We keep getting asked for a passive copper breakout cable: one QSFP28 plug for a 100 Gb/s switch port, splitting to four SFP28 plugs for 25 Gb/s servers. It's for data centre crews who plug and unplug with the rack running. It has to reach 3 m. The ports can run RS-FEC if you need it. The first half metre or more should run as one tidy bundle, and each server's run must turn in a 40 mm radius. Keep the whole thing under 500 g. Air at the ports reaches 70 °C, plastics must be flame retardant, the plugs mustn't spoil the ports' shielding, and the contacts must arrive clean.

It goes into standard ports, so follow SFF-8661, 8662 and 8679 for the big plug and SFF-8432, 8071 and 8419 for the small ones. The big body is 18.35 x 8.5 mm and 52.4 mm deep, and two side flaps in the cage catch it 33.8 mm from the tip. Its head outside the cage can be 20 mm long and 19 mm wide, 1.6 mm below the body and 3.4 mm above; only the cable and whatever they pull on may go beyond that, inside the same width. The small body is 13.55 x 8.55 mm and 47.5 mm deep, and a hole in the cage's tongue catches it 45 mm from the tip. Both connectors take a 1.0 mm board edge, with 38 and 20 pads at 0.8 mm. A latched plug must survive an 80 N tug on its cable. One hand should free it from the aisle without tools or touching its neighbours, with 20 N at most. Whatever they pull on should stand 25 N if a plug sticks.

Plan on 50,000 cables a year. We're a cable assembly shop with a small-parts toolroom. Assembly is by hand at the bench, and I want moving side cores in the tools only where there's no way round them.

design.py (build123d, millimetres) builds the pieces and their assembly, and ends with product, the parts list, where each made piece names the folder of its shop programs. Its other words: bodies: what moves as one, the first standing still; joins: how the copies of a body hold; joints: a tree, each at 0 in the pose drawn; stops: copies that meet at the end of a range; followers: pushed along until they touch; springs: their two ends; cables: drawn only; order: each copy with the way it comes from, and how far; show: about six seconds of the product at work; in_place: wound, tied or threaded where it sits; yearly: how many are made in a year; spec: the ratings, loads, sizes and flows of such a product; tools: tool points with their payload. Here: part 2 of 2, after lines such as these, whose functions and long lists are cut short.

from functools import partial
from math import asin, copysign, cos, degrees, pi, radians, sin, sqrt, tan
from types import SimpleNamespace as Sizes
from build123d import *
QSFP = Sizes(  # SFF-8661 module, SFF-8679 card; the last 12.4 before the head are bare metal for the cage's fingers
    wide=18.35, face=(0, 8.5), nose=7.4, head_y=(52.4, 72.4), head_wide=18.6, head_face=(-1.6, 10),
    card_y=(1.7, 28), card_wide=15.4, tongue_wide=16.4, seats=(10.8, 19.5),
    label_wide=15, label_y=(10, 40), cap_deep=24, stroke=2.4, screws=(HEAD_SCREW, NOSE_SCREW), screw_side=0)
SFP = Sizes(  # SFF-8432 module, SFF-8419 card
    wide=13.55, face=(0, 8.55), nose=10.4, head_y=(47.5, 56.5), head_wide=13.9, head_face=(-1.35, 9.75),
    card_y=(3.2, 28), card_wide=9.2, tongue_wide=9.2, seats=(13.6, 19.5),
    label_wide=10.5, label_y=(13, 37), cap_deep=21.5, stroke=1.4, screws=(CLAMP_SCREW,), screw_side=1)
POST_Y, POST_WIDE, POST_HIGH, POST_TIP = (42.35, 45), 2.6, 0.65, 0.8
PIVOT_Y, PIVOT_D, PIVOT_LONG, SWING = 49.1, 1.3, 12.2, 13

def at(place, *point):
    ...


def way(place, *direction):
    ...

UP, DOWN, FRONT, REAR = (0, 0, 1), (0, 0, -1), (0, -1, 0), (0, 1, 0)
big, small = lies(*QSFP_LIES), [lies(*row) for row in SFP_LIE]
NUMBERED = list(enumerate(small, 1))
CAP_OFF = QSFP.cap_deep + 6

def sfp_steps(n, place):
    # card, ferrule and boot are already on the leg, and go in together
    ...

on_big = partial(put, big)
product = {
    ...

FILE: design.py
    "order": [
        {"group": "wired card", "steps": [{"put": ["QSFP card-1"]}, on_big(UP, "Bus switch-1"), {"put": ["QSFP joint cover-1", "QSFP joint cover-2"], "in_place": "poured"}]},
        {"group": "release", "steps": [{"put": ["QSFP release slider-1"]}, on_big(UP, "QSFP pull tab-1")]},
        {"put": ["QSFP bottom shell-1"]}, on_big(UP, "@wired card"), on_big(UP, "QSFP boot-1", "Braid tape-1"),
        on_big(REAR, "Plug band-1"), on_big(UP, "@release"), on_big(UP, "Return spring-1", "Return spring-2"),
        on_big(UP, "QSFP top shell-1"), on_big(DOWN, "QSFP screw-1", "QSFP screw-2", "QSFP nose screw-1"), on_big(DOWN, "QSFP label-1"),
        on_big(FRONT, "QSFP dust cap-1", travel=CAP_OFF),
        *[step for n, place in NUMBERED[::-1] for step in sfp_steps(n, place)],
        {"put": ["Split band-1", *[f"Marker-{n}" for n, _ in NUMBERED]], "in_place": "threaded"},
    ],
    "show": [
        {"move": {"cap": CAP_OFF, **{f"cap {n}": CAP_OFF for n, _ in NUMBERED}}, "seconds": 1.5},
        {"move": {"release": QSFP.stroke, **{f"tab {n}": SFP.stroke for n, _ in NUMBERED}}, "seconds": 1.2},
        {"move": {"release": 0, **{f"tab {n}": 0 for n, _ in NUMBERED}}, "seconds": 1.2},
        {"move": {"cap": 0, **{f"cap {n}": 0 for n, _ in NUMBERED}}, "seconds": 1.5},
    ],
    "spec": {
        "mates": [["QSFP top shell-1", "QSFP module"], ["SFP top shell-1", "SFP module"]],
        # each small plug comes out likewise, by its own tab
        "swap": {"pull": way(big, *REAR), "grip": "QSFP pull tab-1", "release": "release", "tools": False},
        "volts": 3.3, "watts": 0.125, "grams": 425,  # of which 290 are the cable
        "work": [{"drive": "tab 1", "by": "finger", "out": "tooth 1", "travel": degrees(asin(POST_HIGH / (PIVOT_Y - POST_Y[1])))}],
        "loads": [{"joint": "release", "newtons": 30}, {"joint": "tab 1", "newtons": 30},
                  {"on": "SFP latch-1", "newtons": 90, "way": way(small[0], *FRONT), "at": at(small[0], 0, POST_Y[1], -POST_HIGH / 2)},
                  {"on": "QSFP boot-1", "newtons": 125, "way": way(big, *REAR)}],
    },
}
